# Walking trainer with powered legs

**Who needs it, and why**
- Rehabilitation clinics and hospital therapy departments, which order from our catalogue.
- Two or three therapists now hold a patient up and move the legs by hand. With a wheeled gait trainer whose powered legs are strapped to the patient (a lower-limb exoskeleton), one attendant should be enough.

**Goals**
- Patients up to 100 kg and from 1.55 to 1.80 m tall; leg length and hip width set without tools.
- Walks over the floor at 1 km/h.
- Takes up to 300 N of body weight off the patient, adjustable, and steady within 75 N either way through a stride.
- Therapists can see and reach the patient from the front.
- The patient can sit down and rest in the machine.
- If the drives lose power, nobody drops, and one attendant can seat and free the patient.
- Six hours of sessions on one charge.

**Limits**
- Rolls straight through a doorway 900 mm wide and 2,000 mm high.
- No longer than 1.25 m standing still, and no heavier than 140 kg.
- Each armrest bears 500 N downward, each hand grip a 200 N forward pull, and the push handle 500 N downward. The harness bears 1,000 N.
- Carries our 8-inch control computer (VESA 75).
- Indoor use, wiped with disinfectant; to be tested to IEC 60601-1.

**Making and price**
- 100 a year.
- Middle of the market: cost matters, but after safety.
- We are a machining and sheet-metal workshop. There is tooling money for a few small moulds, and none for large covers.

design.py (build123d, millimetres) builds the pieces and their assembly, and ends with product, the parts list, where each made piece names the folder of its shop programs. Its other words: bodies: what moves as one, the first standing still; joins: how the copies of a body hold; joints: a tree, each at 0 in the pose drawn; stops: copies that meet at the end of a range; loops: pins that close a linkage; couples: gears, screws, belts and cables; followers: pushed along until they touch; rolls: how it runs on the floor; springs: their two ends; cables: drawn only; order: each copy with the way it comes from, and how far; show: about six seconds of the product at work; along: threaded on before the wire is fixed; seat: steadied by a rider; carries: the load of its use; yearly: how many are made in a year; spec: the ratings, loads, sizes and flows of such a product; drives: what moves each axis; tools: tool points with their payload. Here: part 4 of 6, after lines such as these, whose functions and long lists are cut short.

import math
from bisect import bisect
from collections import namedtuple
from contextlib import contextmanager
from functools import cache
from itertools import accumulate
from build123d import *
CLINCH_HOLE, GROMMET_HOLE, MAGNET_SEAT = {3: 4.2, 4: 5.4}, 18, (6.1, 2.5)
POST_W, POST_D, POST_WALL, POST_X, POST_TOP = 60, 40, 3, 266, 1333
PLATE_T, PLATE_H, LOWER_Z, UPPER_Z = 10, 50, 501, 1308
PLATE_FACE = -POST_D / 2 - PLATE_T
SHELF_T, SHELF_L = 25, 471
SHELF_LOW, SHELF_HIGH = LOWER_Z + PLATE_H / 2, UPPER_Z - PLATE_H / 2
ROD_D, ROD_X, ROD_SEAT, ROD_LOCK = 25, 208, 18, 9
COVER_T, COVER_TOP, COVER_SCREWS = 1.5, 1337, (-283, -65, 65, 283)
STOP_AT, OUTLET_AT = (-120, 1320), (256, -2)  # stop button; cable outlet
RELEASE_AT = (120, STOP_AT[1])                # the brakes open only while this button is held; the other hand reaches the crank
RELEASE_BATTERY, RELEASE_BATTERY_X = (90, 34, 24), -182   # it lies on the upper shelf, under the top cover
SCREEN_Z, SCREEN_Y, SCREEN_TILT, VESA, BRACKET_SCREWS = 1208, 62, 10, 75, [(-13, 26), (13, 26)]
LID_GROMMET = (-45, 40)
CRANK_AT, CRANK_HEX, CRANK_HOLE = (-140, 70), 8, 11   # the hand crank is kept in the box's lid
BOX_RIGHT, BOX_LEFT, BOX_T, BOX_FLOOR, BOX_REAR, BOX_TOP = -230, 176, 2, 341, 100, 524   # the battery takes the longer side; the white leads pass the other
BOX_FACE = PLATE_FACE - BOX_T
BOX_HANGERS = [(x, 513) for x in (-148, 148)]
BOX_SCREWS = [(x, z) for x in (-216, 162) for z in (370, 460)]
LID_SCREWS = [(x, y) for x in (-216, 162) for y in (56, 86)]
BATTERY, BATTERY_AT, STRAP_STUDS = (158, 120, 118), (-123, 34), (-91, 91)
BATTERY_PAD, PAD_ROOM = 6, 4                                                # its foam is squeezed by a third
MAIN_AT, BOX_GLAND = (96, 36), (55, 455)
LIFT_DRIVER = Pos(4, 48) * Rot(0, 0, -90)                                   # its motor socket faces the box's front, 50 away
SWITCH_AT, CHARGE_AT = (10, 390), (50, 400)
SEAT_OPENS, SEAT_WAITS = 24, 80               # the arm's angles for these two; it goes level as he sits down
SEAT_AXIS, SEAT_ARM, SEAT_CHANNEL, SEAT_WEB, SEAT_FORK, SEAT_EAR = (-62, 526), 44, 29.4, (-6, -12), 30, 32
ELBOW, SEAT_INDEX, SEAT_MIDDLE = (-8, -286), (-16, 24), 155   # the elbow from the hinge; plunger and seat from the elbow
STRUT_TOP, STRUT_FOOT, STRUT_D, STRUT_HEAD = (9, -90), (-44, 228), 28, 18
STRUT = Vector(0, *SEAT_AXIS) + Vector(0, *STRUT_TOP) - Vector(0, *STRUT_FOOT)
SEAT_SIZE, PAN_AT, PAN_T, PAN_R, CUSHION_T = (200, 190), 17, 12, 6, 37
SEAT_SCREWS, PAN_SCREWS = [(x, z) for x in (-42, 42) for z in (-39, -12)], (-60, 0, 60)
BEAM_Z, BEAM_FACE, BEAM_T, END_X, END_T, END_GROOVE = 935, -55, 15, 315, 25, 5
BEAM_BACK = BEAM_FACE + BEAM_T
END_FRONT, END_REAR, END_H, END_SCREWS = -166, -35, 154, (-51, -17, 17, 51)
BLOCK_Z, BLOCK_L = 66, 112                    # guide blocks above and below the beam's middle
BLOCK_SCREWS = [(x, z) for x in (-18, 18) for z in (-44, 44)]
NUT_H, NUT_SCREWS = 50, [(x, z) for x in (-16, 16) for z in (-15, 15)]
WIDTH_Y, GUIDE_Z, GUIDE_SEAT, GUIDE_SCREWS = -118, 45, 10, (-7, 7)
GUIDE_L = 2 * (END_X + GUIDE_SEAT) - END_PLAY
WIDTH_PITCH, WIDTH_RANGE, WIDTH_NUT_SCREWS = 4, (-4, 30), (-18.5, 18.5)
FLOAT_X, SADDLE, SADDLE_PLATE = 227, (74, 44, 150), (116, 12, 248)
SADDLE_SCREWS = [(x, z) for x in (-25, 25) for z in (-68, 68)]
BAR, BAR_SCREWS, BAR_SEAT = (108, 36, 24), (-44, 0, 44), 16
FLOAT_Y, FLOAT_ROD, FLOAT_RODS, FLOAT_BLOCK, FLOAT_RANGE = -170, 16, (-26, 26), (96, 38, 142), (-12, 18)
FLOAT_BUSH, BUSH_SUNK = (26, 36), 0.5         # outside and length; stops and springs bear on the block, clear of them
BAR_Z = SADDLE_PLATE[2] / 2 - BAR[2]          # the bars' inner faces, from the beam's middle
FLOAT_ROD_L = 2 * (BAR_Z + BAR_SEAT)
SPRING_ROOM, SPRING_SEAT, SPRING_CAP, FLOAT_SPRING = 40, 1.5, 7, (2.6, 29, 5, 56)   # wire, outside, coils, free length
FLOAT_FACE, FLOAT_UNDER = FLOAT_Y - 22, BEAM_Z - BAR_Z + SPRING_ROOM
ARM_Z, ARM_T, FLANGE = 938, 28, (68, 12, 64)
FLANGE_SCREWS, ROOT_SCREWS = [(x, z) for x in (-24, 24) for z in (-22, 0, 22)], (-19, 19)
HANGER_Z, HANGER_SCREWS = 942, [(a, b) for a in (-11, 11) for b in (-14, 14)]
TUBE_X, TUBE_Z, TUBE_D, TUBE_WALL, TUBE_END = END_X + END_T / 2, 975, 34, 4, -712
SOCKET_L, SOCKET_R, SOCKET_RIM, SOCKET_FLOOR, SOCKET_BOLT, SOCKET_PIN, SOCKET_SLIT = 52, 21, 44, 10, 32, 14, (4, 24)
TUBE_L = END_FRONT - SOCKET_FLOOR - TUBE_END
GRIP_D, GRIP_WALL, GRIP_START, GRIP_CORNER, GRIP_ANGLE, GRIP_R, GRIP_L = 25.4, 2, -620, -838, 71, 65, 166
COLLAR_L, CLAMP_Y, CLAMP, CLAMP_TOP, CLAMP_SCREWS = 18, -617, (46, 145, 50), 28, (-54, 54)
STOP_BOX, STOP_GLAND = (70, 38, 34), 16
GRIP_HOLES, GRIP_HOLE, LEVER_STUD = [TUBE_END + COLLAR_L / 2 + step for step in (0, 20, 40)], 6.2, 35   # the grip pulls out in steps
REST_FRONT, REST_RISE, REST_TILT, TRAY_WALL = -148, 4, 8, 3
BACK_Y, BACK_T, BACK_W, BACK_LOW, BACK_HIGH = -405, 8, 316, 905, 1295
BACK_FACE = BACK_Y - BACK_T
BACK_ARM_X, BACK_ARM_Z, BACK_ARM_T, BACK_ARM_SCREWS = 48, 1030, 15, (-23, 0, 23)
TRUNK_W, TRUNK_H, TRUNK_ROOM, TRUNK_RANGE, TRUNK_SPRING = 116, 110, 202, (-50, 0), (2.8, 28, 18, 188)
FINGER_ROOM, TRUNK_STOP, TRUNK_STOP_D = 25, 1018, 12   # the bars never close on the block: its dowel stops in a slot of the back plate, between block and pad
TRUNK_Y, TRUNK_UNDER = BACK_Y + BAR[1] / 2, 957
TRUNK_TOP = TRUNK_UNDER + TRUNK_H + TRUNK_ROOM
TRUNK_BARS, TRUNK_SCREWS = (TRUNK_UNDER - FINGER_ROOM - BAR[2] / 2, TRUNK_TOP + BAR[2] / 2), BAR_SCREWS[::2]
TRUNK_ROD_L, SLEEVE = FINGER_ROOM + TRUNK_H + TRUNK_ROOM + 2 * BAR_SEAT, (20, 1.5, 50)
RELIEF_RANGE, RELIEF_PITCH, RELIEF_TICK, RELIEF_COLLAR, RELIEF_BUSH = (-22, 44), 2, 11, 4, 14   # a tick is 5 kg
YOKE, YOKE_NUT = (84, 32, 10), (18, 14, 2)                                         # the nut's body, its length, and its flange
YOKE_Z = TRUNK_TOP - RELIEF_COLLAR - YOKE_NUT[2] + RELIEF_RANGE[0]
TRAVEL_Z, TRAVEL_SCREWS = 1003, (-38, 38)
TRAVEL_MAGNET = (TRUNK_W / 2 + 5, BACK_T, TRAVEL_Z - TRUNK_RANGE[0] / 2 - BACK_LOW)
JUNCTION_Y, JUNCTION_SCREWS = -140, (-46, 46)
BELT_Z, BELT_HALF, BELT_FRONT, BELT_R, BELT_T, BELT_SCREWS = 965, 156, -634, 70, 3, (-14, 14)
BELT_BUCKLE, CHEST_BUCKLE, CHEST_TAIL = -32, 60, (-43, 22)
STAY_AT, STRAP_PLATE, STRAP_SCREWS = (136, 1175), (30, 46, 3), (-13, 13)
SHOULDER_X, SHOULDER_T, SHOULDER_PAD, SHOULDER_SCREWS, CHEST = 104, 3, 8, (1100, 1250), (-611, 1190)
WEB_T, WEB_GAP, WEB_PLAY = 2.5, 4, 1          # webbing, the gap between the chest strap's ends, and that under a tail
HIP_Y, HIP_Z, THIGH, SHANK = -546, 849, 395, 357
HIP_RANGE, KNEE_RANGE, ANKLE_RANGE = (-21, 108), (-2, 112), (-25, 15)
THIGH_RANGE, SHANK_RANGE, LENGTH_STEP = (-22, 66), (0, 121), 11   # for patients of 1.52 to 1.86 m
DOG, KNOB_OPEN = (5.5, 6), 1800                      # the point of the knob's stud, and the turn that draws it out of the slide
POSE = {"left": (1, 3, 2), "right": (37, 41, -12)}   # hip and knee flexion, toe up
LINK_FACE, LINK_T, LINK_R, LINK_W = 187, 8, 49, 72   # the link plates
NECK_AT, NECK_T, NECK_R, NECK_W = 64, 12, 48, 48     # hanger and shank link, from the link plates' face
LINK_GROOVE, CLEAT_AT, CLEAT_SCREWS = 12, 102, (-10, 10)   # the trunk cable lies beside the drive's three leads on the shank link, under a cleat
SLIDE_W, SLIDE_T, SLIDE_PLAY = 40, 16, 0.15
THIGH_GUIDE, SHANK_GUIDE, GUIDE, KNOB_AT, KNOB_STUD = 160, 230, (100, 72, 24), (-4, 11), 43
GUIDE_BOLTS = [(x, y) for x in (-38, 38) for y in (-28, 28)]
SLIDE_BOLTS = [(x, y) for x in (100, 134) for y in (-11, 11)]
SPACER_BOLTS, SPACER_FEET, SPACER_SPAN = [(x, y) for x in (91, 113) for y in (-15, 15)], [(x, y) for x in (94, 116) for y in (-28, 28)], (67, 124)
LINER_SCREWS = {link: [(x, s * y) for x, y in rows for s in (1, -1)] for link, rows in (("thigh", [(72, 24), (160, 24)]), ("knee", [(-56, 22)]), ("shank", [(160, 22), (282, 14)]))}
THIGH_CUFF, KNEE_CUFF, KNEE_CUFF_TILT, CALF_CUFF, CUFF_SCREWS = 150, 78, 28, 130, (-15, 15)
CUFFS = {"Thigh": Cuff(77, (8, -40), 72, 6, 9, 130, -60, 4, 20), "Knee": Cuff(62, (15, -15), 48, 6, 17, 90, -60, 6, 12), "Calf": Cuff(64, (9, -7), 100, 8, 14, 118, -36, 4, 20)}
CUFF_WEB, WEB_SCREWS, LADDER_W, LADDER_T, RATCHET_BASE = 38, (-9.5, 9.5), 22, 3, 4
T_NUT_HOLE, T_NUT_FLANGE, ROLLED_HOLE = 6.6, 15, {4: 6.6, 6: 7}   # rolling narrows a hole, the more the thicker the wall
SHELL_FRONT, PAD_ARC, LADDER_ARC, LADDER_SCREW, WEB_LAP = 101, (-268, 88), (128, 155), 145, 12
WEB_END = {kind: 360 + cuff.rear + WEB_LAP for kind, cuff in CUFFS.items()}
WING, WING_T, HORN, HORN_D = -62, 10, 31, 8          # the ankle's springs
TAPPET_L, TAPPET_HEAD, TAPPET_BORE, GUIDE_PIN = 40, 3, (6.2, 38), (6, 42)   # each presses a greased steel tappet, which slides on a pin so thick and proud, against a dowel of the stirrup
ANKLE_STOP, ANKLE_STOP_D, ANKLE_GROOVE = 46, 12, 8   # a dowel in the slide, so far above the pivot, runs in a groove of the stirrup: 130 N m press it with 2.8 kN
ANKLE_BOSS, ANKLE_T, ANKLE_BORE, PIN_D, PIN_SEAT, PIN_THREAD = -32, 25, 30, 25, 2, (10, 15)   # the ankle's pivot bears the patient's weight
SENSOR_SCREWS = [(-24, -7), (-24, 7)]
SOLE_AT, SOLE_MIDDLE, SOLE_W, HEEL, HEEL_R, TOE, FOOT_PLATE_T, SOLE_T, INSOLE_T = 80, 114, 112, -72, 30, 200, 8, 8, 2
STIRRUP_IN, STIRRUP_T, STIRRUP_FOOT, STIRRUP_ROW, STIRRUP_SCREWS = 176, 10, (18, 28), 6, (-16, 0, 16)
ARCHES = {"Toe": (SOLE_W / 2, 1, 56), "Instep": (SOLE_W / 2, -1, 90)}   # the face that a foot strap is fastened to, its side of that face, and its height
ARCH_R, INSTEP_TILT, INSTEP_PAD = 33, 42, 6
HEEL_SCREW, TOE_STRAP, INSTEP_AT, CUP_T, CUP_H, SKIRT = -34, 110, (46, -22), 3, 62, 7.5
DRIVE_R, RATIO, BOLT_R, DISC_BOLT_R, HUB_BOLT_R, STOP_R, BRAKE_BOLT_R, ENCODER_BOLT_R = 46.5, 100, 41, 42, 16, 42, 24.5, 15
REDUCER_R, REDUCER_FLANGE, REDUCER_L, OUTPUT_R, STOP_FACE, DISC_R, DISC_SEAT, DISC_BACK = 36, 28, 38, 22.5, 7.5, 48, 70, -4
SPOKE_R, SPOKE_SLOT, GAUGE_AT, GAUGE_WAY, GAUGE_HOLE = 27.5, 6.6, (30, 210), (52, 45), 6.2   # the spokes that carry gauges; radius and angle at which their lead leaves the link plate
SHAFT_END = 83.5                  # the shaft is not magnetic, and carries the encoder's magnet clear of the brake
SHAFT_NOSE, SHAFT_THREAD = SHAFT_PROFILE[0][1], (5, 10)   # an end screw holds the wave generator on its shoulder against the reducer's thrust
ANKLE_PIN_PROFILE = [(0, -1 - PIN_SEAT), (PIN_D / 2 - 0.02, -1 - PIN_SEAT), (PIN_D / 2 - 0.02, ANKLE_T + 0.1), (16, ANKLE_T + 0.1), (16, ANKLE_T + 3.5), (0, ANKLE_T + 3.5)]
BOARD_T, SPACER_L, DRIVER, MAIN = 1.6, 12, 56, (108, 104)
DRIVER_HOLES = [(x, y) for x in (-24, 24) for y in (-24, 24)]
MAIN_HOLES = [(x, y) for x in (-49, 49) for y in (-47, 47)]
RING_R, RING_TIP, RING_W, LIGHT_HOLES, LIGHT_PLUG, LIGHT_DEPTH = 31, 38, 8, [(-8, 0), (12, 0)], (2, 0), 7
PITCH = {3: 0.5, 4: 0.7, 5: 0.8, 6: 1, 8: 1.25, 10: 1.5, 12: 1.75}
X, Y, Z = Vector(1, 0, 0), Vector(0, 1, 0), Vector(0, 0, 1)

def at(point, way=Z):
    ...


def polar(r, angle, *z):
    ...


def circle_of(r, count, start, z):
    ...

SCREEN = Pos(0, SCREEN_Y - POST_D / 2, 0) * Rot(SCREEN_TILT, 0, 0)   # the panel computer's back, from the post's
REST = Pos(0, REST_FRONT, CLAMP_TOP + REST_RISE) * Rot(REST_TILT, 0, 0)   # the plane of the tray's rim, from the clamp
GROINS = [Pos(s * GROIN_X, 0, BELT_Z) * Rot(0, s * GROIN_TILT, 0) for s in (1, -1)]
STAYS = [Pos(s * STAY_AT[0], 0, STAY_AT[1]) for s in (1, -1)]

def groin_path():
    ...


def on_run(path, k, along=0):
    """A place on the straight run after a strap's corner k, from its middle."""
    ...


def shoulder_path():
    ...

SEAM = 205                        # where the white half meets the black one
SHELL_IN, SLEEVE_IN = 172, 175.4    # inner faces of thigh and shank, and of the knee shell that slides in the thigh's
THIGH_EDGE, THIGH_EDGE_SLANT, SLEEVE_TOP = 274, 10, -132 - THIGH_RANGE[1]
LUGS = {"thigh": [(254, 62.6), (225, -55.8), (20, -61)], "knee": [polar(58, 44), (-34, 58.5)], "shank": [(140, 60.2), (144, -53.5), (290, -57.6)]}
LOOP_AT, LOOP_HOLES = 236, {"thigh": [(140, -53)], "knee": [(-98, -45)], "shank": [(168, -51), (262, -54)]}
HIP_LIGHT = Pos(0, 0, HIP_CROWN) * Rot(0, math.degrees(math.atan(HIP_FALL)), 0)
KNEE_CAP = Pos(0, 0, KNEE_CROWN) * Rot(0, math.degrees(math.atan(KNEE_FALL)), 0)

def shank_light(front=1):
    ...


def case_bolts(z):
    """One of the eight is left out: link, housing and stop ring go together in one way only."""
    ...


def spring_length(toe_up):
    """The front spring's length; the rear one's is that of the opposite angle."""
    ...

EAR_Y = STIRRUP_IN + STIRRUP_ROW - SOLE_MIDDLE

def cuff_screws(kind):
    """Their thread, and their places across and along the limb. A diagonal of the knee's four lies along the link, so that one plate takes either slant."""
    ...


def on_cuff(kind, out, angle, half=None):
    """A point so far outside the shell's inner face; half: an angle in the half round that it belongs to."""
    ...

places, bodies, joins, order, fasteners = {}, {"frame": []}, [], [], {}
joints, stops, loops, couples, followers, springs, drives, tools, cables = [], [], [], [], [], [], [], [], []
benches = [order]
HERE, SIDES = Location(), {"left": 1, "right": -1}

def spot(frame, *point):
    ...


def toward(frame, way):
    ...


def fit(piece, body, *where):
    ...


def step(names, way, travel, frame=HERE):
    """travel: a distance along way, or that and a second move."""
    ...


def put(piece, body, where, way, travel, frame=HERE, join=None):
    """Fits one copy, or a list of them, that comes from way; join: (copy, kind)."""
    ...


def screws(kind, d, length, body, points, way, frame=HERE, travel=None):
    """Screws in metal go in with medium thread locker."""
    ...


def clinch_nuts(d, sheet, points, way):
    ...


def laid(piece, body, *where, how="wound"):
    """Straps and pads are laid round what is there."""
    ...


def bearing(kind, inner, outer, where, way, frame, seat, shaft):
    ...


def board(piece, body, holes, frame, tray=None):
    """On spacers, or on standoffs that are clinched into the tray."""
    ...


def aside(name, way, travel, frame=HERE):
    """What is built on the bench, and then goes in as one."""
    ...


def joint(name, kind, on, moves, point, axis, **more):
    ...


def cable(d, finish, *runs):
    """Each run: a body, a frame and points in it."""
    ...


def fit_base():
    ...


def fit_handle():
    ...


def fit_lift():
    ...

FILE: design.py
def fit_carriage():
    middle, width = Pos(0, 0, BEAM_Z), Pos(0, WIDTH_Y, BEAM_Z)
    put("Carriage beam", "carriage", Pos(0, BEAM_FACE, BEAM_Z), -Y, 20)
    blocks = [Pos(s * ROD_X, 0, BEAM_Z + k * BLOCK_Z) for s in (1, -1) for k in (1, -1)]
    for n, place in enumerate(blocks):
        with aside(f"guide block {n + 1}", Y, 10):
            holder = put("Guide block", "carriage", place, Y, 10)
            end = Z if place.position.Z > BEAM_Z else -Z
            put("Ball bush 25", "carriage", at(end * BLOCK_L / 2, -end), end, 60, place, (holder, "glue"))  # retaining compound
    holder = put("Nut block", "carriage", middle, Y, 10)
    put("Magnet", "carriage", at((-26, 0, 0), X), -X, 5, middle, (holder, "glue"))
    screws("Cap", 6, 30, "carriage", [spot(b, x, BEAM_FACE, z) for b in blocks for x, z in BLOCK_SCREWS] + [(x, BEAM_FACE, BEAM_Z + z) for x, z in NUT_SCREWS], -Y)
    put("Back arm", "carriage", [Pos(s * BACK_ARM_X, BEAM_FACE, BACK_ARM_Z) for s in (1, -1)], -Y, 10)
    screws("Button", 8, 35, "carriage", [(s * BACK_ARM_X, BEAM_BACK, BACK_ARM_Z + z) for s in (1, -1) for z in BACK_ARM_SCREWS], Y)
    turn = {s: width * Rot(0, 90 - 90 * s, 0) for s in (1, -1)}

    def end_plate(s, side):
        with aside(f"{side} end plate", s * X, 75):
            plate = put("End plate", "carriage", turn[s] * Pos(END_X, 0, 0), X, 30)
            bearing("6001", "width screw", "carriage", at((END_X, 0, 0), X), -X, turn[s], plate, "Width screw-1")
        screws("Cap", 6, 30, "carriage", [(END_X + END_T - 6.5, BEAM_FACE + BEAM_T / 2 - WIDTH_Y, z) for z in END_SCREWS], X, turn[s])

    end_plate(-1, "right")
    with aside("width slide", X, 15):
        nuts = {s: fit("Width nut", f"{side} saddle", turn[s] * Location(Plane((FLOAT_X - SADDLE[0] / 2, 0, 0), Z, X)))[0] for side, s in SIDES.items()}
        step(fit("Width screw", "width screw", width * Location(Plane((0, 0, 0), Z, X))) + list(nuts.values()), -Y, 40)
        for side, s in SIDES.items():
            frame, body = turn[s] * Pos(FLOAT_X, 0, 0), f"{side} saddle"
            with aside(f"{side} saddle", X, 180, frame):
                saddle = put("Saddle", body, HERE, X, 10, frame)
                for k in (1, -1):
                    put("Bronze bush 25", body, [at((k * SADDLE[0] / 2, 0, z), -k * X) for z in (GUIDE_Z, -GUIDE_Z)], k * X, 32, frame, (saddle, "press"))
            screws("Cap", 5, 20, body, [(-SADDLE[0] / 2 - 8, 0, z) for z in WIDTH_NUT_SCREWS], -X, frame)
            joint(f"{side} width", "slide", "carriage", body, spot(frame, 0, 0, 0), s * X, range=list(WIDTH_RANGE))
            couples.append({"follows": f"{side} width", "drive": "handwheel", "ratio": WIDTH_PITCH / 360, "between": [nuts[s], "Width screw-1"], "unit": True})
            pairs = [nuts[s], "Width screw-1"], [f"Saddle plate-{1 + (s < 0)}", f"End plate-{1 + (s > 0)}"]
            stops.extend({"joint": f"{side} width", "at": end, "between": pair} for end, pair in zip(WIDTH_RANGE, pairs))
        put("Width guide", "carriage", [Location(Plane((END_X + GUIDE_SEAT - GUIDE_L, 0, z), Z, X)) for z in (GUIDE_Z, -GUIDE_Z)], X, GUIDE_L + 5, width)
    end_plate(1, "left")
    # The guides are screwed to the left plate, and free lengthwise in the right one
    screws("Cap", 5, 20, "carriage", [(END_X + END_T - 5.5, 0, k * GUIDE_Z + z) for k in (1, -1) for z in GUIDE_SCREWS], X, width)
    wheel = width * Location(Plane((END_X + END_T + 1, 0, 0), Z, X))
    put("Handwheel", "width screw", HERE, Z, 40, wheel)
    screws("Set", 5, 8, "width screw", [(13, 0, 12)], X, wheel)
    joint("handwheel", "hinge", "carriage", "width screw", spot(width, 0, 0, 0), X, range=[v * 360 / WIDTH_PITCH for v in WIDTH_RANGE])


def fit_box():
    floor = Pos(0, 0, BOX_FLOOR + BOX_T)
    put("Box front", "frame", Pos(0, BOX_FACE, BOX_FLOOR), -Y, 10)
    screws("Button", 4, 10, "frame", [(x, BOX_FACE, z) for x, z in BOX_HANGERS], -Y)
    with aside("box", Y, 140):
        tray = put("Box tray", "frame", Pos(0, 0, BOX_FLOOR), Y, 10)
        clinch_nuts(4, tray, [(x, PLATE_FACE + BOX_T, z) for x, z in BOX_SCREWS], Y)
        clinch_nuts(4, tray, [(x, y, BOX_TOP - BOX_T) for x, y in LID_SCREWS], -Z)
        pack = floor * Pos(*BATTERY_AT)
        put("Clinch stud", "frame", [Pos(x, 0, -BOX_T) for x in STRAP_STUDS], -Z, 12, pack, (tray, "press"))
        board("Main board", "frame", MAIN_HOLES, floor * Pos(*MAIN_AT), tray)
        board("Driver board", "frame", DRIVER_HOLES, floor * LIFT_DRIVER, tray)
        with aside("battery", Z, 190):
            cells = put("Battery", "frame", pack, Z, 10)
            for way in (Y, -Y):
                put("Battery pad", "frame", Location(Plane(way * (BATTERY[1] / 2 + PAD_ROOM - BATTERY_PAD) + Z * 30, X, way)), way, 10, pack, (cells, "glue"))
        with aside("battery strap", Z, (8.5, -Y * 90)):
            strap = put("Battery strap", "frame", pack, Z, 10)
            put("Battery pad", "frame", Pos(0, 0, BATTERY[2] + PAD_ROOM - BATTERY_PAD), -Z, 10, pack, (strap, "glue"))
        put("Locking nut M4", "frame", [Pos(x, 0, COVER_T) for x in STRAP_STUDS], Z, 10, pack)
        put("Main switch", "frame", Location(Plane((SWITCH_AT[0], BOX_REAR, SWITCH_AT[1]), X, Y)), Y, 20, join=(tray, "snap"))
        put("Charging socket", "frame", at((CHARGE_AT[0], BOX_REAR, CHARGE_AT[1]), Y), Y, 20)
        put("Panel nut", "frame", at((CHARGE_AT[0], BOX_REAR - BOX_T, CHARGE_AT[1]), -Y), -Y, 16)
        put("Lead grip", "frame", Location(Plane((BOX_LEFT, *BOX_GLAND), Y, X)), X, 8, join=(tray, "snap"))
    screws("Button", 4, 6, "frame", [(x, BOX_FACE, z) for x, z in BOX_SCREWS], -Y)
    lid = put("Box lid", "frame", Pos(0, 0, BOX_TOP), Y, 85)
    put("Cord grip", "frame", Pos(*LID_GROMMET, BOX_TOP + BOX_T), Z, 8, join=(lid, "snap"))
    screws("Button", 4, 6, "frame", [(x, y, BOX_TOP + BOX_T) for x, y in LID_SCREWS], Z)
    keep = Pos(*CRANK_AT, BOX_TOP + BOX_T)
    put("Crank grommet", "frame", keep, Z, 8, join=(lid, "snap"))
    put("Hand crank", "hand crank", Pos(0, 0, -40), Z, 50, keep)
    joint("hand crank", "slide", "frame", "hand crank", spot(keep, 0, 0, 0), Z, range=[0, 50], loose=True)


def fit_seat():
    hinge, strut = Pos(0, *SEAT_AXIS), Location(Plane((0, *STRUT_FOOT), X, STRUT))
    elbow = hinge * Pos(0, *ELBOW)
    pan, plunger = elbow * Pos(0, -PAN_AT, SEAT_MIDDLE) * Rot(-90, 0, 0), elbow * at((-SEAT_ARM / 2, *SEAT_INDEX), -X)
    pin = lambda length, body, frame, fork: put(f"Hardened dowel 10x{length}", body, at((-length / 2, 0, 0), X), X, length + 5, frame, (fork, "press"))
    bracket = put("Seat bracket", "frame", hinge, -Y, 10)
    screws("Cap", 8, 20, "frame", [(x, 21.5, z) for x, z in SEAT_SCREWS], -Y, hinge)
    gas_spring = fit("Strut rod", "strut rod", strut) + fit("Strut body", "strut body", strut)
    step(gas_spring, -Y, 100)
    pin(32, "frame", strut, "Centre plate-1")
    arm = put("Seat arm", "seat arm", hinge, -Y, 60)
    pin(60, "frame", hinge, bracket)
    pin(45, "seat arm", hinge * Pos(0, *STRUT_TOP), arm)
    with aside("seat", -Y, 60):
        carrier = put("Seat carrier", "seat", elbow, -Y, 10)
        wood = put("Seat pan", "seat", HERE, Z, 10, pan)
        screws("Countersunk", 6, 20, "seat", [(0, y, PAN_T) for y in PAN_SCREWS], Z, pan)
        put("Seat cushion", "seat", [Pos(0, 0, PAN_T) * Rot(0, 0, turn) for turn in (0, 180)], Z, 10, pan, (wood, "glue"))
    pin(45, "seat arm", elbow, arm)
    latch = fit("Plunger body", "seat arm", plunger) + fit("Plunger pin", "seat latch", plunger)
    step(latch, -X, 25)
    # The gas spring locks the arm, and bears 5 kN under the patient; the plunger only keeps the seat folded
    joint("seat arm", "hinge", "frame", "seat arm", spot(hinge, 0, 0, 0), -X, range=[0, 90], holds_by=gas_spring)
    joint("strut foot", "hinge", "frame", "strut rod", spot(strut, 0, 0, 0), X)
    joint("strut", "slide", "strut rod", "strut body", spot(strut, 0, 0, 100), toward(strut, Z))
    loops.append({"between": ["strut body", "seat arm"], "at": spot(hinge, 0, *STRUT_TOP), "axis": list(X)})
    joint("seat latch", "slide", "seat arm", "seat latch", spot(plunger, 0, 0, 0), -X, range=[0, 8])
    joint("seat", "hinge", "seat arm", "seat", spot(elbow, 0, 0, 0), X, range=[0, 180], after={"seat latch": 8, "seat arm": SEAT_OPENS}, holds_by=[latch[1], carrier])
    stops.extend({"joint": name, "at": end, "between": pair} for name, ends, pair in (("seat arm", (0, 90), [arm, bracket]), ("seat", (0, 180), [carrier, arm])) for end in ends)


def fit_column_top():
    top = Pos(0, 0, COVER_TOP)
    put("Release battery", "frame", Pos(RELEASE_BATTERY_X, 0, SHELF_HIGH + SHELF_T), Z, 40, join=("Shelf-2", "glue"))  # mounting tape
    with aside("top cover", Z, 85):
        cover = put("Top cover", "frame", top, Z, 10)
        for piece, (x, z) in (("Stop button", STOP_AT), ("Release switch", RELEASE_AT)):
            put(piece, "frame", at((x, POST_D / 2 + COVER_T, z), Y), Y, 32)
            put("Panel nut", "frame", at((x, POST_D / 2, z), -Y), -Y, 32)
        put("Cable elbow", "frame", top * Pos(*OUTLET_AT), Z, 8, join=(cover, "snap"))
    screws("Button", 4, 10, "frame", [(x, PLATE_FACE - COVER_T, UPPER_Z) for x in COVER_SCREWS], -Y)
    put("Top hood", "frame", top, Z, 75, join=(cover, "glue"))
    for side, s in SIDES.items():
        put(f"{side.title()} column cap", "frame", top * Pos(s * (POST_X + POST_W / 2), 0, 0), s * X, 10, join=(f"{side.title()} post-1", "glue"))
    back = Pos(POST_X, POST_D / 2, SCREEN_Z)
    put("Screen bracket", "frame", back, Y, 10)
    screws("Button", 6, 14, "frame", [(x, 3, z) for x, z in BRACKET_SCREWS], Y, back)
    screen = back * SCREEN
    step(fit("Panel computer", "frame", screen) + fit("Touch screen", "frame", screen), Y, 10)
    joins.append(["Touch screen-1", "Panel computer-1", "glue"])
    screws("Button", 4, 10, "frame", [(x * VESA / 2, -3, z * VESA / 2) for x in (1, -1) for z in (1, -1)], -Y, screen)


def fit_bushes(holder, body, frame, height):
    for way, z in ((-Z, BUSH_SUNK), (Z, height - FLOAT_BUSH[1] - BUSH_SUNK)):
        put("Ball bush 16", body, [Pos(x, 0, z) for x in FLOAT_RODS], way, FLOAT_BUSH[1] + 2, frame, (holder, "glue"))  # retaining compound


def fit_float(side, s):
    saddle, body = f"{side} saddle", f"{side} pelvis"
    face, middle = WIDTH_Y - SADDLE[1] / 2 - SADDLE_PLATE[1], Pos(s * FLOAT_X, FLOAT_Y, 0)
    put("Saddle plate", saddle, Pos(s * FLOAT_X, face, BEAM_Z), -Y, 20)
    screws("Countersunk", 6, 25, saddle, [(s * FLOAT_X + x, face, BEAM_Z + z) for x, z in SADDLE_SCREWS], -Y)
    low, high = BEAM_Z - BAR_Z, BEAM_Z + BAR_Z
    with aside(f"{side} float", -Y, 20):
        put("Float bar", saddle, Pos(0, 0, low), Z, 10, middle)
        put("Float rod", saddle, [Pos(x, 0, low - BAR_SEAT) for x in FLOAT_RODS], Z, 20, middle)
        guides = put("Spring guide", saddle, [Pos(x, 0, low) for x in FLOAT_RODS], Z, FLOAT_ROD_L, middle)
        coils = put("Float spring", saddle, [Pos(x, 0, low + SPRING_SEAT) for x in FLOAT_RODS], Z, FLOAT_ROD_L, middle)
        with aside(f"{side} float block", Z, FLOAT_ROD_L):
            slider = put("Float block", body, Pos(0, 0, FLOAT_UNDER), Z, 10, middle)
            fit_bushes(slider, body, middle * Pos(0, 0, FLOAT_UNDER), FLOAT_BLOCK[2])
            caps = put("Spring cap", body, [at((x, 0, FLOAT_UNDER), -Z) for x in FLOAT_RODS], -Z, 10, middle)
        top = put("Float bar", saddle, Pos(0, 0, high) * Rot(0, 180, 0), Z, 20, middle)
        screws("Set", 4, 10, saddle, [(x, -FLOAT_ROD / 2 - 10, BEAM_Z + k * (BAR_Z + BAR[2] / 2 - 1)) for x in FLOAT_RODS for k in (1, -1)], -Y, middle)
    screws("Cap", 6, 40, saddle, [(x, 7 - BAR[1] / 2, BEAM_Z + k * (BAR_Z + BAR[2] / 2)) for x in BAR_SCREWS for k in (1, -1)], -Y, middle)
    root = Pos(s * FLOAT_X, FLOAT_FACE, ARM_Z)
    with aside(f"{side} pelvis arm", -Y, 20):
        put("Arm flange", body, root, Y, 10)
        put(f"{side.title()} pelvis arm", body, root * Pos(0, -FLANGE[1], 0), -Y, 10)
        screws("Countersunk", 8, 30, body, [(0, 0, z) for z in ROOT_SCREWS], Y, root)
    screws("Cap", 6, 20, body, [(x, 5 - FLANGE[1], z) for x, z in FLANGE_SCREWS], -Y, root)
    joint(f"{side} float", "slide", saddle, body, spot(middle, 0, 0, BEAM_Z), Z, range=list(FLOAT_RANGE), after={"lift": 80})
    stops.extend([{"joint": f"{side} float", "at": FLOAT_RANGE[0], "between": [caps[0], guides[0]]}, {"joint": f"{side} float", "at": FLOAT_RANGE[1], "between": [slider, top]}])
    springs.extend({"copy": c, "from": [saddle, spot(middle, x, 0, low + SPRING_SEAT)], "to": [body, spot(middle, x, 0, FLOAT_UNDER - SPRING_SEAT)]} for c, x in zip(coils, FLOAT_RODS))


def fit_drive(name, link, plate, case, output, neck, disc):
    """One joint drive with its link and plate. neck, disc: the frames of link and plate. Its cap screws are of class 12.9, the others 10.9."""
    rotor = f"{name} rotor"
    gears = fit("Reducer", case, neck) + fit("Flexspline", output, disc)
    step(gears, Z, 40, neck)
    put(f"{name.capitalize()} stop", case, HERE, -Z, 30, neck)
    put("O ring", case, Pos(0, 0, REDUCER_L - 0.58), Z, 5, neck)
    # All pressing is done on the bench, with the shaft's shoulder on a tube; the finished motor is then let into the greased flexspline by hand, turning
    with aside(f"{name} motor", Z, 20, neck):
        shaft = put("Rotor shaft", rotor, HERE, Z, 25, neck)
        magnets = put("Rotor", rotor, HERE, Z, 40, neck, (shaft, "glue"))
        rings = [bearing("6803", rotor, case, Pos(0, 0, z), way, neck, None, shaft) for z, way in ((39, -Z), (61, Z))]
        put("Motor shield", case, HERE, -Z, 25, neck, (rings[0][1], "glue"))
        generator = put("Wave generator", rotor, HERE, -Z, 12, neck, (shaft, "press"))
        put("Wide washer M5", rotor, at((0, 0, SHAFT_NOSE), -Z), -Z, 5, neck)
        screws("Button", *SHAFT_THREAD, rotor, [(0, 0, SHAFT_NOSE - 1.2)], -Z, neck)
        with aside(f"{name} stator", Z, 45, neck):
            housing = put("Motor housing", case, HERE, Z, 10, neck, (rings[1][1], "glue"))
            stator = put("Stator", case, HERE, -Z, 22, neck, (housing, "glue"))
    eye = put(link, case, Pos(0, 0, NECK_AT), Z, 20, neck)
    screws("Cap", 5, 50, case, case_bolts(NECK_AT + NECK_T - 5.5), Z, neck)
    if name.endswith("hip"):
        put("Hip shutter", case, Pos(0, 0, NECK_AT), Z, 20, neck, (eye, "glue"))
    step(fit("Brake", case, neck) + fit("Brake disc", rotor, neck), Z, 20, neck)
    screws("Cap", 3, 12, case, circle_of(BRAKE_BOLT_R, 3, 60, 76), Z, neck)
    put("Sensor magnet", rotor, Pos(0, 0, SHAFT_END - MAGNET_SEAT[1]), Z, 6, neck, (shaft, "glue"))
    put("Encoder", case, HERE, Z, 5, neck)
    screws("Countersunk", 3, 8, case, circle_of(ENCODER_BOLT_R, 2, 90, 84), Z, neck)
    with aside(f"{name} disc", -Z, 12, disc):
        hub = put("Torque disc", output, HERE, -Z, 12, disc)
        put("Hardened dowel 6x20", output, Pos(STOP_R, 0, -LINK_T), -Z, 16, disc, (hub, "press"))
        # Two half bridges on opposite spokes, rubbed bright: side loads cancel. They are bonded, wired, sealed and calibrated on the bench
        put("Strain gauge", output, [Rot(0, 0, angle) * Pos(SPOKE_R, 0, DISC_BACK) * Rot(180, 0, 0) for angle in GAUGE_AT], -Z, 5, disc, (hub, "glue"))
    screws("Button", 6, 14, output, circle_of(HUB_BOLT_R, 8, 0, DISC_BACK), -Z, disc)
    with aside(f"{name} plate", -Z, 12, disc):
        seat = put(plate, output, HERE, -Z, 12, disc)
        put("Gauge grommet", output, Pos(*polar(*GAUGE_WAY)), Z, 8, disc, (seat, "press"))
    screws("Countersunk", 5, 14, output, circle_of(DISC_BOLT_R, 6, 30, -LINK_T), -Z, disc)
    way = -X if name.endswith("hip") else X
    joint(rotor, "hinge", case, rotor, spot(neck, 0, 0, 50), way)
    couples.append({"follows": rotor, "drive": name, "ratio": -RATIO if name.endswith("hip") else RATIO, "between": [generator, gears[1]], "unit": True})
    # Walking stays within the rated torque; a limp leg held straight out needs the peak, and then the brake. At the longest setting it is raised to 55 degrees only
    drives.append({"joint": name, "by": [stator, magnets], "rated": 50, "peak": 105, "speed": 180, "brake": True})


def fit_guide(on, frame, middle):
    put("Slide guide", on, Pos(middle, 0, 0), Z, 10, frame)
    screws("Countersunk", 5, 20, on, [(middle + x, y, -LINK_T) for x, y in GUIDE_BOLTS], -Z, frame)


def fit_slide_stop(name, bar, on, body, frame, middle, stroke):
    pin = screws("Cap", 6, 16, on, [(middle, 0, GUIDE[2])], Z, frame)
    knob = f"Star knob-{len(knobs) + 1}"
    knobs.append(knob)
    joint(name, "slide", on, body, spot(frame, middle, 0, SLIDE_T / 2), toward(frame, X), range=list(stroke), holds_by=[knob, bar], after={f"{name} knob": KNOB_OPEN, "lift": stroke[1] + 15})
    stops.extend({"joint": name, "at": end, "between": [bar, pin[0]]} for end in stroke)


def fit_knob(name, on, frame, middle, f):
    place = frame * at((middle + KNOB_AT[0], f * SLIDE_W / 2, KNOB_AT[1]), f * Y)
    put("Star knob", f"{name} knob", HERE, Z, 55, place)
    # Five turns free the slide; the knob can also be screwed right out
    joint(f"{name} knob", "screw", on, f"{name} knob", spot(place, 0, 0, 0), toward(place, Z), pitch=PITCH[8], range=[0, KNOB_OPEN])


def fit_cuff(kind, body, frame, middle, f, tilt=0):
    r, stand, wall, (size, holes) = CUFFS[kind].r, CUFFS[kind].stand, CUFFS[kind].wall, cuff_screws(kind)
    cuff = frame * Pos(middle, 0, LINK_FACE - LINK_T - stand - wall - r) * Rot(0, 0, -f * tilt) * Location(Plane((0, 0, 0), Z, -f * X))
    radial = lambda angle, z=0: cuff * Location(Plane(on_cuff(kind, 0, angle) + Z * z, polar(1, angle - 90, 0), polar(1, angle, 0)))
    sunk = Pos(0, 0, math.sqrt(r ** 2 - (T_NUT_FLANGE / 2) ** 2) - r)  # a flat flange in the hollow shell
    put(f"{kind} saddle", body, HERE, -X, 10, cuff)
    with aside(f"{body} cuff", -X, 10, cuff):
        shell = put(f"{kind} cuff", body, HERE, -X, 10, cuff)
        put("T nut", body, sunk, -Z, 5, radial(90))
        put("Ratchet buckle", body, Pos(0, 0, wall), Z, 5, radial(90))
        screws("Countersunk", 5, wall + 6, body, [(0, 0, wall + RATCHET_BASE)], Z, radial(90), 22)
        laid(f"{kind} strap", body, cuff)
        for place in [radial(WEB_END[kind], z) for z in WEB_SCREWS]:
            put("T nut", body, sunk, -Z, 5, place)
            put("Wide washer M5", body, Pos(0, 0, wall + WEB_T), Z, 5, place)
            screws("Button", 5, wall + 6, body, [(0, 0, wall + WEB_T + 1.2)], Z, place)
        laid(f"{'Left' if f > 0 else 'Right'} thigh ladder strap" if kind == "Thigh" else f"{kind} ladder strap", body, cuff, how="threaded")
        put("T nut", body, Pos(0, 0, wall), -Z, 5, radial(LADDER_SCREW))
        screws("Button", 5, 8, body, [(0, 0, wall + WEB_T + LADDER_T)], Z, radial(LADDER_SCREW))
    screws("Countersunk", size, wall + stand + LINK_T - 1, body, [(r, *hole) for hole in holes], -X, cuff)
    joins.append([*laid(f"{kind} pad", body, cuff), shell, "glue"])  # hook-and-loop tape


def own_axes(link, f):
    return Rot(0, 0, -f * THIGH_EDGE_SLANT * (link == "thigh"))


def fit_shells(side, link, body, frame, f, light=None):
    """The white half, with its light or cap, on the black one."""
    name, lugs = f"{side.title()} {link}", [(x, f * y) for x, y in LUGS[link]]
    with aside(f"{name} shell", Z, 110, frame):
        shell = put(f"{name} shell", body, own_axes(link, f), Z, 10, frame)
        put("Insert", body, [at((x, y, SEAM), -Z) for x, y in lugs], -Z, 6, frame, (shell, "glue"))  # resin doesn't melt: the inserts are bonded
        put("Sensor grommet" if link == "shank" else "Loop grommet", body, [at((x, f * y, LOOP_AT), -f * Y) for x, y in LOOP_HOLES[link]], -f * Y, 8, frame, (shell, "snap"))
        if light:
            lamp = frame * light
            put("Light ring", body, HERE, Z, 5, lamp, (shell, "glue"))
            put("Insert", body, [at((x, y, -LIGHT_DEPTH), -Z) for x, y in LIGHT_HOLES], -Z, 6, lamp, (shell, "glue"))
            put("Light board", body, Pos(0, 0, -LIGHT_DEPTH - BOARD_T), -Z, 20, lamp)
            screws("Button", 3, 6, body, [(x, y, -LIGHT_DEPTH - BOARD_T) for x, y in LIGHT_HOLES], -Z, lamp)
        else:
            put("Knee cap", body, HERE, Z, 5, frame * KNEE_CAP, (shell, "glue"))
    screws("Cap", 3, 12, body, [(x, y, SEAM - 7) for x, y in lugs], -Z, frame, 45)

def fit_ankle(side, f, ankle, foot):
    """ankle, foot: the frames of slide and stirrup, at the pivot."""
    slide, body, toe_up = f"{side} ankle", f"{side} foot", POSE[side][2]
    pivot = ankle * Pos(0, 0, LINK_FACE)
    bar = put("Ankle slide", slide, HERE, Z, 10, pivot)
    put("Ankle bush", slide, HERE, -Z, 30, pivot, (bar, "press"))
    stop = put("Hardened dowel 12x24", slide, at((-ANKLE_STOP, 0, SLIDE_T), -Z), -Z, 20, pivot, (bar, "press"))
    tappets = []
    for k, end in ((1, "toe"), (-1, "heel")):
        seat, length, name = pivot * at((WING, k * f * HORN, SLIDE_T / 2), X), spring_length(k * toe_up), f"{side} {end} tappet"
        put("Hardened dowel 6x55", slide, at((0, 0, GUIDE_PIN[1]), -Z), Z, 15, seat, (bar, "press"))
        spring = put(f"{side.title()} {end} spring", name, HERE, Z, 45, seat)
        tappets.append((name, put("Spring tappet", name, at((0, 0, length + TAPPET_HEAD), -Z), Z, 45, seat)))
        springs.append({"copy": spring, "from": [slide, spot(seat, 0, 0, 0)], "to": [name, spot(seat, 0, 0, length)]})
        joint(name, "slide", slide, name, spot(seat, 0, 0, TAPPET_L), toward(seat, Z), range=sorted(round(spring_length(k * a) - length, 2) for a in ANKLE_RANGE))
    with aside(f"{side} stirrup", -Z, 35, foot):  # a clamp holds the tappets back meanwhile
        stirrup = put(f"{side.title()} stirrup", body, Pos(0, 0, STIRRUP_IN), Z, 10, foot)
        horns = put("Hardened dowel 8x28", body, [Pos(0, k * f * HORN, STIRRUP_IN) for k in (1, -1)], Z, 12, foot, (stirrup, "press"))
    pin = put("Ankle pin", body, Pos(0, 0, LINK_FACE), Z, 32, foot)
    screws("Countersunk", PIN_THREAD[0], 20, body, [(0, 0, STIRRUP_IN)], -Z, foot)
    put("Sensor magnet", body, Pos(0, 0, LINK_FACE + ANKLE_PIN_PROFILE[-1][1] - MAGNET_SEAT[1]), Z, 6, foot, (pin, "glue"))
    put("Ankle sensor", slide, Pos(0, 0, ANKLE_T), Z, 10, pivot)
    screws("Button", 3, 16, slide, [(x, y, ANKLE_T + 9) for x, y in SENSOR_SCREWS], Z, pivot)
    followers.extend({"joint": name, "between": [tappet, horn], "toward": 1} for (name, tappet), horn in zip(tappets, horns))
    stops.extend({"joint": f"{side} ankle", "at": end - toe_up, "between": [stirrup, stop]} for end in ANKLE_RANGE)
    joint(f"{side} ankle", "hinge", slide, body, spot(pivot, 0, 0, 0), -X, range=[a - toe_up for a in ANKLE_RANGE], holds_by="load", after={"lift": 80})
    return bar


def fit_foot(side, f, foot):
    body, tread = f"{side} foot", foot * Location(Plane((SOLE_AT + FOOT_PLATE_T / 2, 0, SOLE_MIDDLE), f * Y, -X))
    with aside(f"{side} foot", -Z, 130, tread):
        plate = put("Foot plate", body, Rot(90 + 90 * f, 0, 0), -Z, 10, tread)
        put("Sole", body, Pos(0, 0, -FOOT_PLATE_T / 2 - SOLE_T / 2), -Z, 10, tread, (plate, "glue"))
        put("Insole", body, Pos(0, 0, FOOT_PLATE_T / 2 + INSOLE_T / 2), Z, 10, tread, (plate, "glue"))
        put("Heel cup", body, HERE, -X, 90, tread)
        screws("Button", 4, 12, body, [(HEEL - CUP_T, 0, 0)], -X, tread)
        outward = Rot(0, 0, 90 + 90 * f)
        toe, instep = tread * Pos(TOE_STRAP, 0, 0) * outward, tread * Pos(INSTEP_AT[1], 0, INSTEP_AT[0]) * Rot(0, INSTEP_TILT, 0) * outward
        for kind, frame in zip(ARCHES, (toe, instep)):
            strap, top = put(f"{kind} strap", body, HERE, Z, 40, frame), frame * Pos(0, 0, ARCHES[kind][2] + WEB_T / 2) * Rot(0, 0, 90)
            put("T nut", body, Pos(0, 0, -WEB_T), -Z, 5, top)
            put("Ratchet buckle", body, HERE, Z, 5, top)
            screws("Countersunk", 5, 8, body, [(0, 0, RATCHET_BASE)], Z, top, 20)
            laid(f"{kind} ladder strap", body, frame, how="threaded")
        for k, t in ((1, WEB_T), (-1, LADDER_T)):
            screws("Button", 4, 12, body, [(HEEL_SCREW, k * (SOLE_W / 2 + CUP_T), 0)], k * Y, tread)
            put("Washer M4", body, at((0, k * (SOLE_W / 2 + t), 0), k * Y), k * Y, 5, toe)
            screws("Button", 4, 12, body, [(0, k * (SOLE_W / 2 + t + 0.8), 0)], k * Y, toe)
            put(f"Rivet 4x{CUP_T + t}", body, at((0, k * (SOLE_W / 2 + CUP_T), 0), k * Y), k * Y, 10, instep)
        joins.append([*laid("Instep pad", body, instep), strap, "glue"])
    screws("Button", 6, 20, body, [(x, -f * EAR_Y, -FOOT_PLATE_T / 2) for x in STIRRUP_SCREWS], -Z, tread)
    tools.append({"on": plate, "at": spot(tread, 30, 0, 6), "payload_kg": 7})


def leg_frames(side):
    """Frames of pelvis, thigh, lower thigh, shank, ankle slide and foot, each on its joint."""
    s, (hip, knee, toe) = SIDES[side], POSE[side]
    pelvis = Location(Plane((0, HIP_Y, HIP_Z), -Z, s * X))
    thigh = pelvis * Rot(0, 0, -s * hip)
    lower = thigh * Pos(THIGH, 0, 0)
    shank = lower * Rot(0, 0, s * knee)
    ankle = shank * Pos(SHANK, 0, 0)
    return pelvis, thigh, lower, shank, ankle, ankle * Rot(0, 0, -s * toe)


def fit_leg(side, s):
    f, out, back = -s, Pos(0, 0, LINK_FACE), Rot(0, 0, 180)  # f: which way a frame's Y points forward
    pelvis, thigh, lower, shank, ankle, foot = leg_frames(side)
    top, upper, knee, calf = (f"{side} {b}" for b in ("pelvis", "thigh", "lower thigh", "shank"))
    hanger = pelvis * out * back
    with aside(f"{side} leg", -Y, 70):
        fit_drive(f"{side} hip", "Hip hanger", "Hip plate", top, upper, hanger, thigh * out)
        board("Driver board", top, DRIVER_HOLES, hanger * Pos(0, 0, NECK_AT + NECK_T))
        fit_guide(upper, thigh * out, THIGH_GUIDE)
        fit_slide_stop(f"{side} thigh length", put("Thigh slide", knee, HERE, X, 220, lower * out), upper, knee, thigh * out, THIGH_GUIDE, THIGH_RANGE)
        with aside(f"{side} knee drive", -Z, 100, lower):
            fit_drive(f"{side} knee", "Shank link", "Knee plate", calf, knee, shank * out, lower * out * back)
        screws("Countersunk", 6, 20, knee, [(-x, y, -LINK_T) for x, y in SLIDE_BOLTS], -Z, lower * out)
        liner = put(f"{side.title()} knee liner", knee, HERE, -Z, 40, lower)
        screws("Button", 4, 10, knee, [(x, y, SLEEVE_IN) for x, y in LINER_SCREWS["knee"]], -Z, lower)
        put(f"{side.title()} knee band", knee, HERE, Vector(0.55, -0.83 * f), 110, lower, (liner, "glue"))
        put("Shank spacer", calf, HERE, -Z, 20, shank * out)
        screws("Cap", 8, 20, calf, [(x, y, NECK_AT + NECK_T - 8) for x, y in SPACER_BOLTS], Z, shank * out)
        cleat = shank * out * Pos(CLEAT_AT, 0, NECK_AT + NECK_T)
        put("Cable cleat", calf, HERE, Z, 5, cleat)
        screws("Button", 3, 10, calf, [(0, y, 2) for y in CLEAT_SCREWS], Z, cleat)
        put("Shank plate", calf, HERE, -Z, 10, shank * out)
        screws("Countersunk", 6, 20, calf, [(x, y, -LINK_T) for x, y in SPACER_FEET], -Z, shank * out)
        fit_guide(calf, shank * out, SHANK_GUIDE)
        with aside(f"{side} ankle", X, 220, ankle):
            bar = fit_ankle(side, f, ankle, foot)
        fit_slide_stop(f"{side} shank length", bar, calf, f"{side} ankle", shank * out, SHANK_GUIDE, SHANK_RANGE)
        board("Driver board", calf, DRIVER_HOLES, shank * out * Pos(SHANK_GUIDE, 0, GUIDE[2]) * back)
        for link, body, frame in (("thigh", upper, thigh), ("shank", calf, shank)):
            put(f"{side.title()} {link} liner", body, own_axes(link, f), -Z, 40, frame)
            screws("Button", 4, 10, body, [(x, y, SLEEVE_IN) for x, y in LINER_SCREWS[link]], -Z, frame)
        put(f"{side.title()} hip band", upper, HERE, Vector(-0.7, 0.7 * f), 110, thigh, (f"{side.title()} thigh liner-1", "glue"))
        fit_shells(side, "knee", knee, lower, f)
        fit_shells(side, "thigh", upper, thigh, f, HIP_LIGHT)
        fit_shells(side, "shank", calf, shank, f, shank_light(f))
        fit_knob(f"{side} thigh length", upper, thigh * out, THIGH_GUIDE, f)
        fit_knob(f"{side} shank length", calf, shank * out, SHANK_GUIDE, f)
        fit_cuff("Knee", knee, lower, -KNEE_CUFF, f, KNEE_CUFF_TILT)
        fit_cuff("Thigh", upper, thigh, THIGH_CUFF, f)
        fit_cuff("Calf", calf, shank, CALF_CUFF, f)
        fit_foot(side, f, foot)
    put("Hanger spacer", top, Pos(HANGER_Z - HIP_Z, 0, NECK_AT), X, 45, hanger)
    washer = hanger * Pos(HANGER_Z - HIP_Z, 0, FLOAT_X - ARM_T / 2 - LINK_FACE)
    put("Hanger washer", top, HERE, -Z, 10, washer)
    screws("Countersunk", 8, 55, top, [(a, b, -8) for a, b in HANGER_SCREWS], -Z, washer)
    joint(f"{side} hip", "hinge", top, upper, spot(hanger, 0, 0, 10), -X, range=[a - POSE[side][0] for a in HIP_RANGE])
    joint(f"{side} knee", "hinge", knee, calf, spot(lower * out, 0, 0, 10), X, range=[a - POSE[side][1] for a in KNEE_RANGE])


def fit_armrest(side, s):
    root = Location(Plane((s * TUBE_X, END_FRONT, TUBE_Z), Z, -Y))
    put("Dowel 5x16", "carriage", Pos(SOCKET_PIN, 0, -8), Z, 12, root, (f"End plate-{1 + (s > 0)}", "press"))
    socket = put("Arm socket", "carriage", HERE, Z, 10, root)
    screws("Cap", 12, 35, "carriage", [(0, 0, SOCKET_FLOOR)], Z, root)
    put("Arm tube", "carriage", Pos(0, 0, SOCKET_FLOOR), Z, 50, root)
    screws("Cap", 6, 50, "carriage", [(SOCKET_R, 0, SOCKET_BOLT)], X, root)
    put("Washer M6", "carriage", at((-SOCKET_R, 0, SOCKET_BOLT), -X), -X, 10, root)
    put("Dome nut M6", "carriage", at((-SOCKET_R - 1.6, 0, SOCKET_BOLT), -X), -X, 8, root)
    put("Socket clamp", "carriage", Pos(0, 0, SOCKET_RIM), Z, TUBE_L, root, (socket, "clamp"))
    clamp = Pos(s * TUBE_X, CLAMP_Y, TUBE_Z)
    put("Pad clamp", "carriage", clamp, -Y, 175)
    for k in (1, -1):
        if k == s == -1:  # the patient's own stop button, beside the right forearm
            station = clamp * Location(Plane((-CLAMP[0] / 2, 0, 0), Y, -X))
            put("Stop box", "carriage", HERE, Z, 10, station)
            screws("Button", 6, 8, "carriage", [(x, 0, 3) for x in CLAMP_SCREWS], Z, station)
            put("Stop button", "carriage", Pos(0, 0, STOP_BOX[2]), Z, 32, station)
        else:
            screws("Set", 6, 6, "carriage", [(k * (TUBE_D / 2 + 6), y, 0) for y in CLAMP_SCREWS], k * X, clamp)
    collar = root * Pos(0, 0, END_FRONT - TUBE_END - COLLAR_L)
    put("Grip collar", "carriage", HERE, Z, 22, collar)
    corner = Pos(s * TUBE_X, GRIP_CORNER, TUBE_Z)
    with aside(f"{side} grip", -Y, 100):
        tube = put("Grip tube", "carriage", corner, -Y, 10)
        benches[-1].append({"put": (foam := fit("Grip sleeve", "carriage", corner)), "along": tube})
        way = Vector(0, *polar(1, 180 - GRIP_ANGLE))
        put("Grip cap", "carriage", at(way * GRIP_L, way), way, 15, corner, (tube, "press"))
        joins.append([foam[0], tube, "glue"])
    put("Clamp lever", "carriage", Location(Plane((GRIP_D / 2 - GRIP_WALL - 0.2, 0, COLLAR_L / 2), Z, -X)), -X, LEVER_STUD, collar)  # through a hole, onto the far wall
    tray = put("Rest tray", "carriage", clamp * REST, Z, 10)
    put("Wide washer", "carriage", [Pos(0, y, CLAMP_TOP + TRAY_WALL) for y in CLAMP_SCREWS], Z, 10, clamp)
    screws("Button", 6, 14, "carriage", [(0, y, CLAMP_TOP + TRAY_WALL + 1.6) for y in CLAMP_SCREWS], Z, clamp)
    put("Rest cushion", "carriage", clamp * REST, Z, 50, join=(tray, "glue"))  # hook-and-loop tape


def fit_trunk():
    under, top, yoke = (Pos(0, TRUNK_Y, z) for z in (TRUNK_UNDER, TRUNK_TOP, YOKE_Z))
    on_rods, front = lambda z, way=Z: [at((x, 0, z), way) for x in FLOAT_RODS], FLOAT_Y - FLOAT_FACE - FLOAT_BLOCK[1]
    with aside("trunk float", -Y, 20):
        put("Trunk bar", "trunk", Pos(0, 0, -FINGER_ROOM), Z, 10, under)
        put("Trunk rod", "trunk", on_rods(-FINGER_ROOM - BAR_SEAT), Z, 20, under)
        with aside("trunk block", Z, TRUNK_ROD_L):
            holder = put("Trunk block", "carriage", HERE, Z, 10, under)
            fit_bushes(holder, "carriage", under, TRUNK_H)
            dowel = put("Hardened dowel 12x24", "carriage", at((0, BACK_FACE + 0.5, TRUNK_STOP), Y), -Y, 20, join=(holder, "press"))
            put("Travel sensor", "carriage", Pos(TRUNK_W / 2, TRUNK_Y, TRAVEL_Z), X, 10)
            screws("Button", 3, 16, "carriage", [(TRUNK_W / 2 + 10, TRUNK_Y, TRAVEL_Z + z) for z in TRAVEL_SCREWS], X)
        put("Spring cap", "carriage", on_rods(TRUNK_H), Z, TRUNK_ROD_L, under)
        put("Spring sleeve", "carriage", on_rods(TRUNK_H + SPRING_CAP), Z, TRUNK_ROD_L, under)
        coils = put("Trunk spring", "carriage", on_rods(TRUNK_H + SPRING_SEAT), Z, TRUNK_ROD_L, under)
        put("Spring cap", "yoke", on_rods(-YOKE[2], -Z), Z, 70, yoke)
        with aside("yoke", Z, 70):
            seat = put("Spring yoke", "yoke", yoke, Z, 10)
            nut, screw = fit("Relief nut", "yoke", yoke) + fit("Relief screw", "relief screw", top * Rot(0, 0, 90))
            step([nut, screw], Z, 70)
            joins.append([nut, seat, "press"])
        with aside("upper trunk bar", Z, 50):
            bar = put("Trunk bar", "trunk", Rot(0, 180, 0), Z, 10, top)
            put("Relief bush", "trunk", top, -Z, 30, join=(bar, "press"))
        screws("Set", 4, 10, "trunk", [(x, BACK_Y, z + k) for x in FLOAT_RODS for z, k in zip(TRUNK_BARS, (1, -1))], -Y)
        knob = top * Pos(0, 0, BAR[2] + 0.5) * Rot(0, 0, 90)
        put("Relief knob", "relief screw", knob, Z, 25)
        screws("Set", 5, 8, "relief screw", [(13, 0, 7)], X, knob)
    screws("Cap", 8, 45, "carriage", [(s * BACK_ARM_X, TRUNK_Y + front + 9, BACK_ARM_Z + z) for s in (1, -1) for z in BACK_ARM_SCREWS], -Y)
    face = Pos(0, BACK_FACE, BACK_LOW)
    with aside("back plate", -Y, 15):
        plate = put("Back plate", "trunk", face, -Y, 10)
        put("Magnet", "trunk", at(TRAVEL_MAGNET, -Y), Y, 5, face, (plate, "glue"))
    screws("Countersunk", 8, 25, "trunk", [(x, BACK_FACE, z) for x in TRUNK_SCREWS for z in TRUNK_BARS], -Y)
    # The relief is set with the knob, and its tick is keyed in. The sensor reads the float all along its stroke; the lift stands still in a step, and only trims the mean
    joint("trunk float", "slide", "carriage", "trunk", spot(under, 0, 0, TRUNK_H / 2), Z, range=list(TRUNK_RANGE))
    joint("relief", "slide", "trunk", "yoke", spot(yoke, 0, 0, 0), -Z, range=list(RELIEF_RANGE))
    joint("relief knob", "hinge", "trunk", "relief screw", spot(top, 0, 0, BAR[2] / 2), Z, range=[v * 360 / RELIEF_PITCH for v in RELIEF_RANGE])
    couples.append({"follows": "relief", "drive": "relief knob", "ratio": RELIEF_PITCH / 360, "between": [nut, screw], "unit": True})
    stops.extend({"joint": name, "at": end, "between": pair} for name, ends, pair in (("trunk float", TRUNK_RANGE, [plate, dowel]), ("relief", RELIEF_RANGE, [nut, screw])) for end in ends)
    springs.extend({"copy": c, "from": ["carriage", spot(under, x, 0, TRUNK_H + SPRING_SEAT)], "to": ["yoke", spot(yoke, x, 0, -YOKE[2] - SPRING_SEAT)]} for c, x in zip(coils, FLOAT_RODS))
    box = Pos(BACK_ARM_X + BACK_ARM_T / 2, JUNCTION_Y, BACK_ARM_Z)
    put("Junction box", "carriage", box, X, 10)
    screws("Button", 4, 12, "carriage", [(3, y, 0) for y in JUNCTION_SCREWS], X, box)


def fit_harness():
    """Its pads and tails are held by hook-and-loop tape, not by glue."""
    def under_washers(points, frame):
        put("Wide washer", "trunk", [at(p, -Y) for p in points], -Y, 5, frame)
        screws("Button", 6, 12, "trunk", [(x, y - 1.6, z) for x, y, z in points], -Y, frame)

    def under_plate(frame, length):
        put("Strap plate", "trunk", HERE, -Y, 5, frame)
        screws("Button", 6, length, "trunk", [(0, -STRAP_PLATE[2], z) for z in STRAP_SCREWS], -Y, frame)

    def buckled(name, path, k, t, frame, tab):
        """A buckle with its two lengths of webbing; its bar nips the strap that is drawn through. tab: how the shorter one is fastened."""
        middle, slope = Vector(0, *on_run(path, k)), Vector(0, *on_run(path, k, 1)) - Vector(0, *on_run(path, k))
        out = slope.cross(X)
        lock = put(f"{name} buckle", "trunk", Location(Plane(middle + out * t / 2, slope, out)), out, 5, frame)
        ends = [laid(f"{name} {length}", "trunk", frame, how="threaded")[0] for length in ("strap", "tab")]
        joins.extend([end, lock, how] for end, how in zip(ends, ("clamp", tab)))
        return ends

    face = Pos(0, BACK_FACE, 0)
    put("Back pad", "trunk", Pos(0, 0, BACK_LOW), -Y, 10, face, ("Back plate-1", "glue"))
    waist = face * Pos(0, 0, BELT_Z)
    with aside("belt", -Y, 20):
        lock = put("Belt buckle", "trunk", Location(Plane((BELT_BUCKLE, BELT_FRONT - BELT_T / 2, BELT_Z), X, -Y)), -Y, 5)
        belt, = laid("Waist belt", "trunk", waist, how="threaded")
        joins.append([belt, lock, "clamp"])
        for (side, s), groin in zip(SIDES.items(), GROINS):
            with aside(f"{side} groin strap", -Z, 60, face * groin):
                ends = buckled("Groin", groin_path(), 3, WEB_T, face * groin, "sew")
            joins.extend([end, belt, "sew"] for end in ends)
            joins.append([*laid("Groin pad", "trunk", face * groin), ends[0], "glue"])
            put(f"{side.title()} side stay", "trunk", waist, s * X, 10, join=(belt, "sew"))
    under_washers([(x, -BELT_T, 0) for x in BELT_SCREWS], waist)
    for groin, stay in zip(GROINS, STAYS):
        under_plate(face * groin * Pos(0, -BELT_T - WEB_T, 0), 16)
        under_plate(face * stay * Pos(0, -WEB_T, 0), 14)
    put("Pelvis pad", "trunk", Pos(0, -BELT_T, 0), -Y, 20, waist, (belt, "glue"))
    joins.extend([pad, belt, "glue"] for pad in laid("Belt pad", "trunk", waist, waist * Rot(0, 180, 0)))
    front, ends = Pos(0, CHEST[0] - SHOULDER_T / 2, CHEST[1] - 12), []
    for side, s in SIDES.items():
        shoulder = face * Pos(s * SHOULDER_X, 0, CHEST[1])
        with aside(f"{side} shoulder strap", -Y, 20):
            strap, _ = buckled("Shoulder", shoulder_path(), 4, SHOULDER_T, shoulder, "clamp")
        under_washers([(s * SHOULDER_X, -SHOULDER_T, z) for z in SHOULDER_SCREWS], face)
        put("Shoulder pad", "trunk", shoulder, s * X, 60, join=(strap, "glue"))
        ends.append(put(f"{side.title()} chest strap", "trunk", HERE, -Y, 10, front, (strap, "sew")))
        put("Strap slider", "trunk", Pos(s * SHOULDER_X, -WEB_T, 0), -Y, 5, front, (ends[-1], "sew"))
    lock = put("Chest buckle", "trunk", Location(Plane((CHEST_BUCKLE, -WEB_T, 0), X, -Y)), -Y, 5, front)
    joins.extend([lock, end, "sew"] for end in ends)  # one end is sewn on; the other is drawn through, and hangs down as the tail
    put("Chest tail", "trunk", Pos(CHEST_TAIL[0], -WEB_T, 0) * Rot(0, CHEST_TAIL[1], 0), -Y, 5, front, (ends[1], "sew"))


rolling, knobs = [], []
fit_base()
fit_handle()
fit_lift()
fit_box()
fit_seat()
fit_column_top()
for side, s in SIDES.items():
    fit_float(side, s)
    fit_leg(side, s)
for side, s in SIDES.items():
    fit_armrest(side, s)
fit_trunk()
fit_harness()


# ---------------------------------------------------------------- electrics but for the outer leads and loops
# Rails
#   48 V battery: 13S pack, 20 Ah, 30 A, with its own protection and thermistor; through a 20 A, 58 V fuse on the main board, and charged through a 4 A fuse and a diode.
#   48 V drives: through two DC relays in series on the main board, held to 20 A by the controller; to the lift driver, and by the first white lead, the wrapped cable and the junction box
#     to the four joint drivers, all on cores of 1.5 mm2. The first relay charges the rail through 22 ohms, then the second closes; the controller reads the volts behind each, and so
#     finds a welded one. Braking charges the pack; when the relays open, a clamping diode takes what is left.
#   48 V release: from a small 13S battery of its own through a 2 A fuse and the guarded push button, all on top of the column, then by the second white lead and a fourth core beside CAN.
#     The main battery keeps it charged through a diode and a 0.1 A limiter, and the controller reads its volts under a short load at every start.
#     It opens the brakes only while the button is held, and feeds nothing else; let go, the brakes close and nothing is drawn.
#   12 V: a 3 A converter on the main board, which the main switch enables, for panel computer and relay coils; it stops at 42 V, which spares the pack.
#     A 1 A converter on each driver, for gates, light ring and limit switches.
#   3.3 V: a regulator on each of these boards. CAN runs in every trunk cable.
# Cables
#   First white lead, wrapped cable, pelvis and thigh cables: 8 across, 2 x 1.5 and 8 x 0.25 mm2: the drives' rail, four for CAN and release, and four for stop button, travel sensor or gauges.
#   Second white lead: 6.5 across, 10 x 0.25 mm2: four for the panel computer, four for the column's stop button, two for the release, whose battery shares the computer's negative.
# Loads
#   Hip and knee motors (6 A, 13 A peak): bridge on the joint's driver board, motor lead. Brakes (48 V, 0.15 A): a saturated 1 A transistor on that board, brake lead.
#   Encoders, ankle sensors and light boards: sensor plugs of that board. The strain gauges of each torque disc, a full bridge: its torque plug, by their lead and four cores of the thigh cable.
#   Travel sensor of the harness: by the junction box and cores of the left leg's cable to that hip driver's sensor plug.
#   Lift motor (4 A) and its encoder: lift driver in the box. Limit switches (Hall sensors, at the magnet in the nut block): its sensor plug.
#   Stop buttons on column and right armrest: each has a closed contact in each relay's coil circuit, by cores of the white leads; either drops the drives' rail, and the brakes close.
#     To free the patient then, the seat is opened behind him; one hand holds the release, so that hips and knees give, and the other cranks the carriage down.
BLACK, WHITE = "black rubber", "white plastic"


def tails(body, frame, *runs):
    """Signal cores leave a thick cable's end, and run to their own plug."""
    for start, plug in runs:
        a, b = Vector(*start), Vector(*plug)
        cable(2, BLACK, (body, frame, *[(*tuple(a + (b - a) * share)[:2], SPACER_L + z) for share, z in ((0, 12), (0.4, 16), (0.85, 13.5), (1, 6))]))
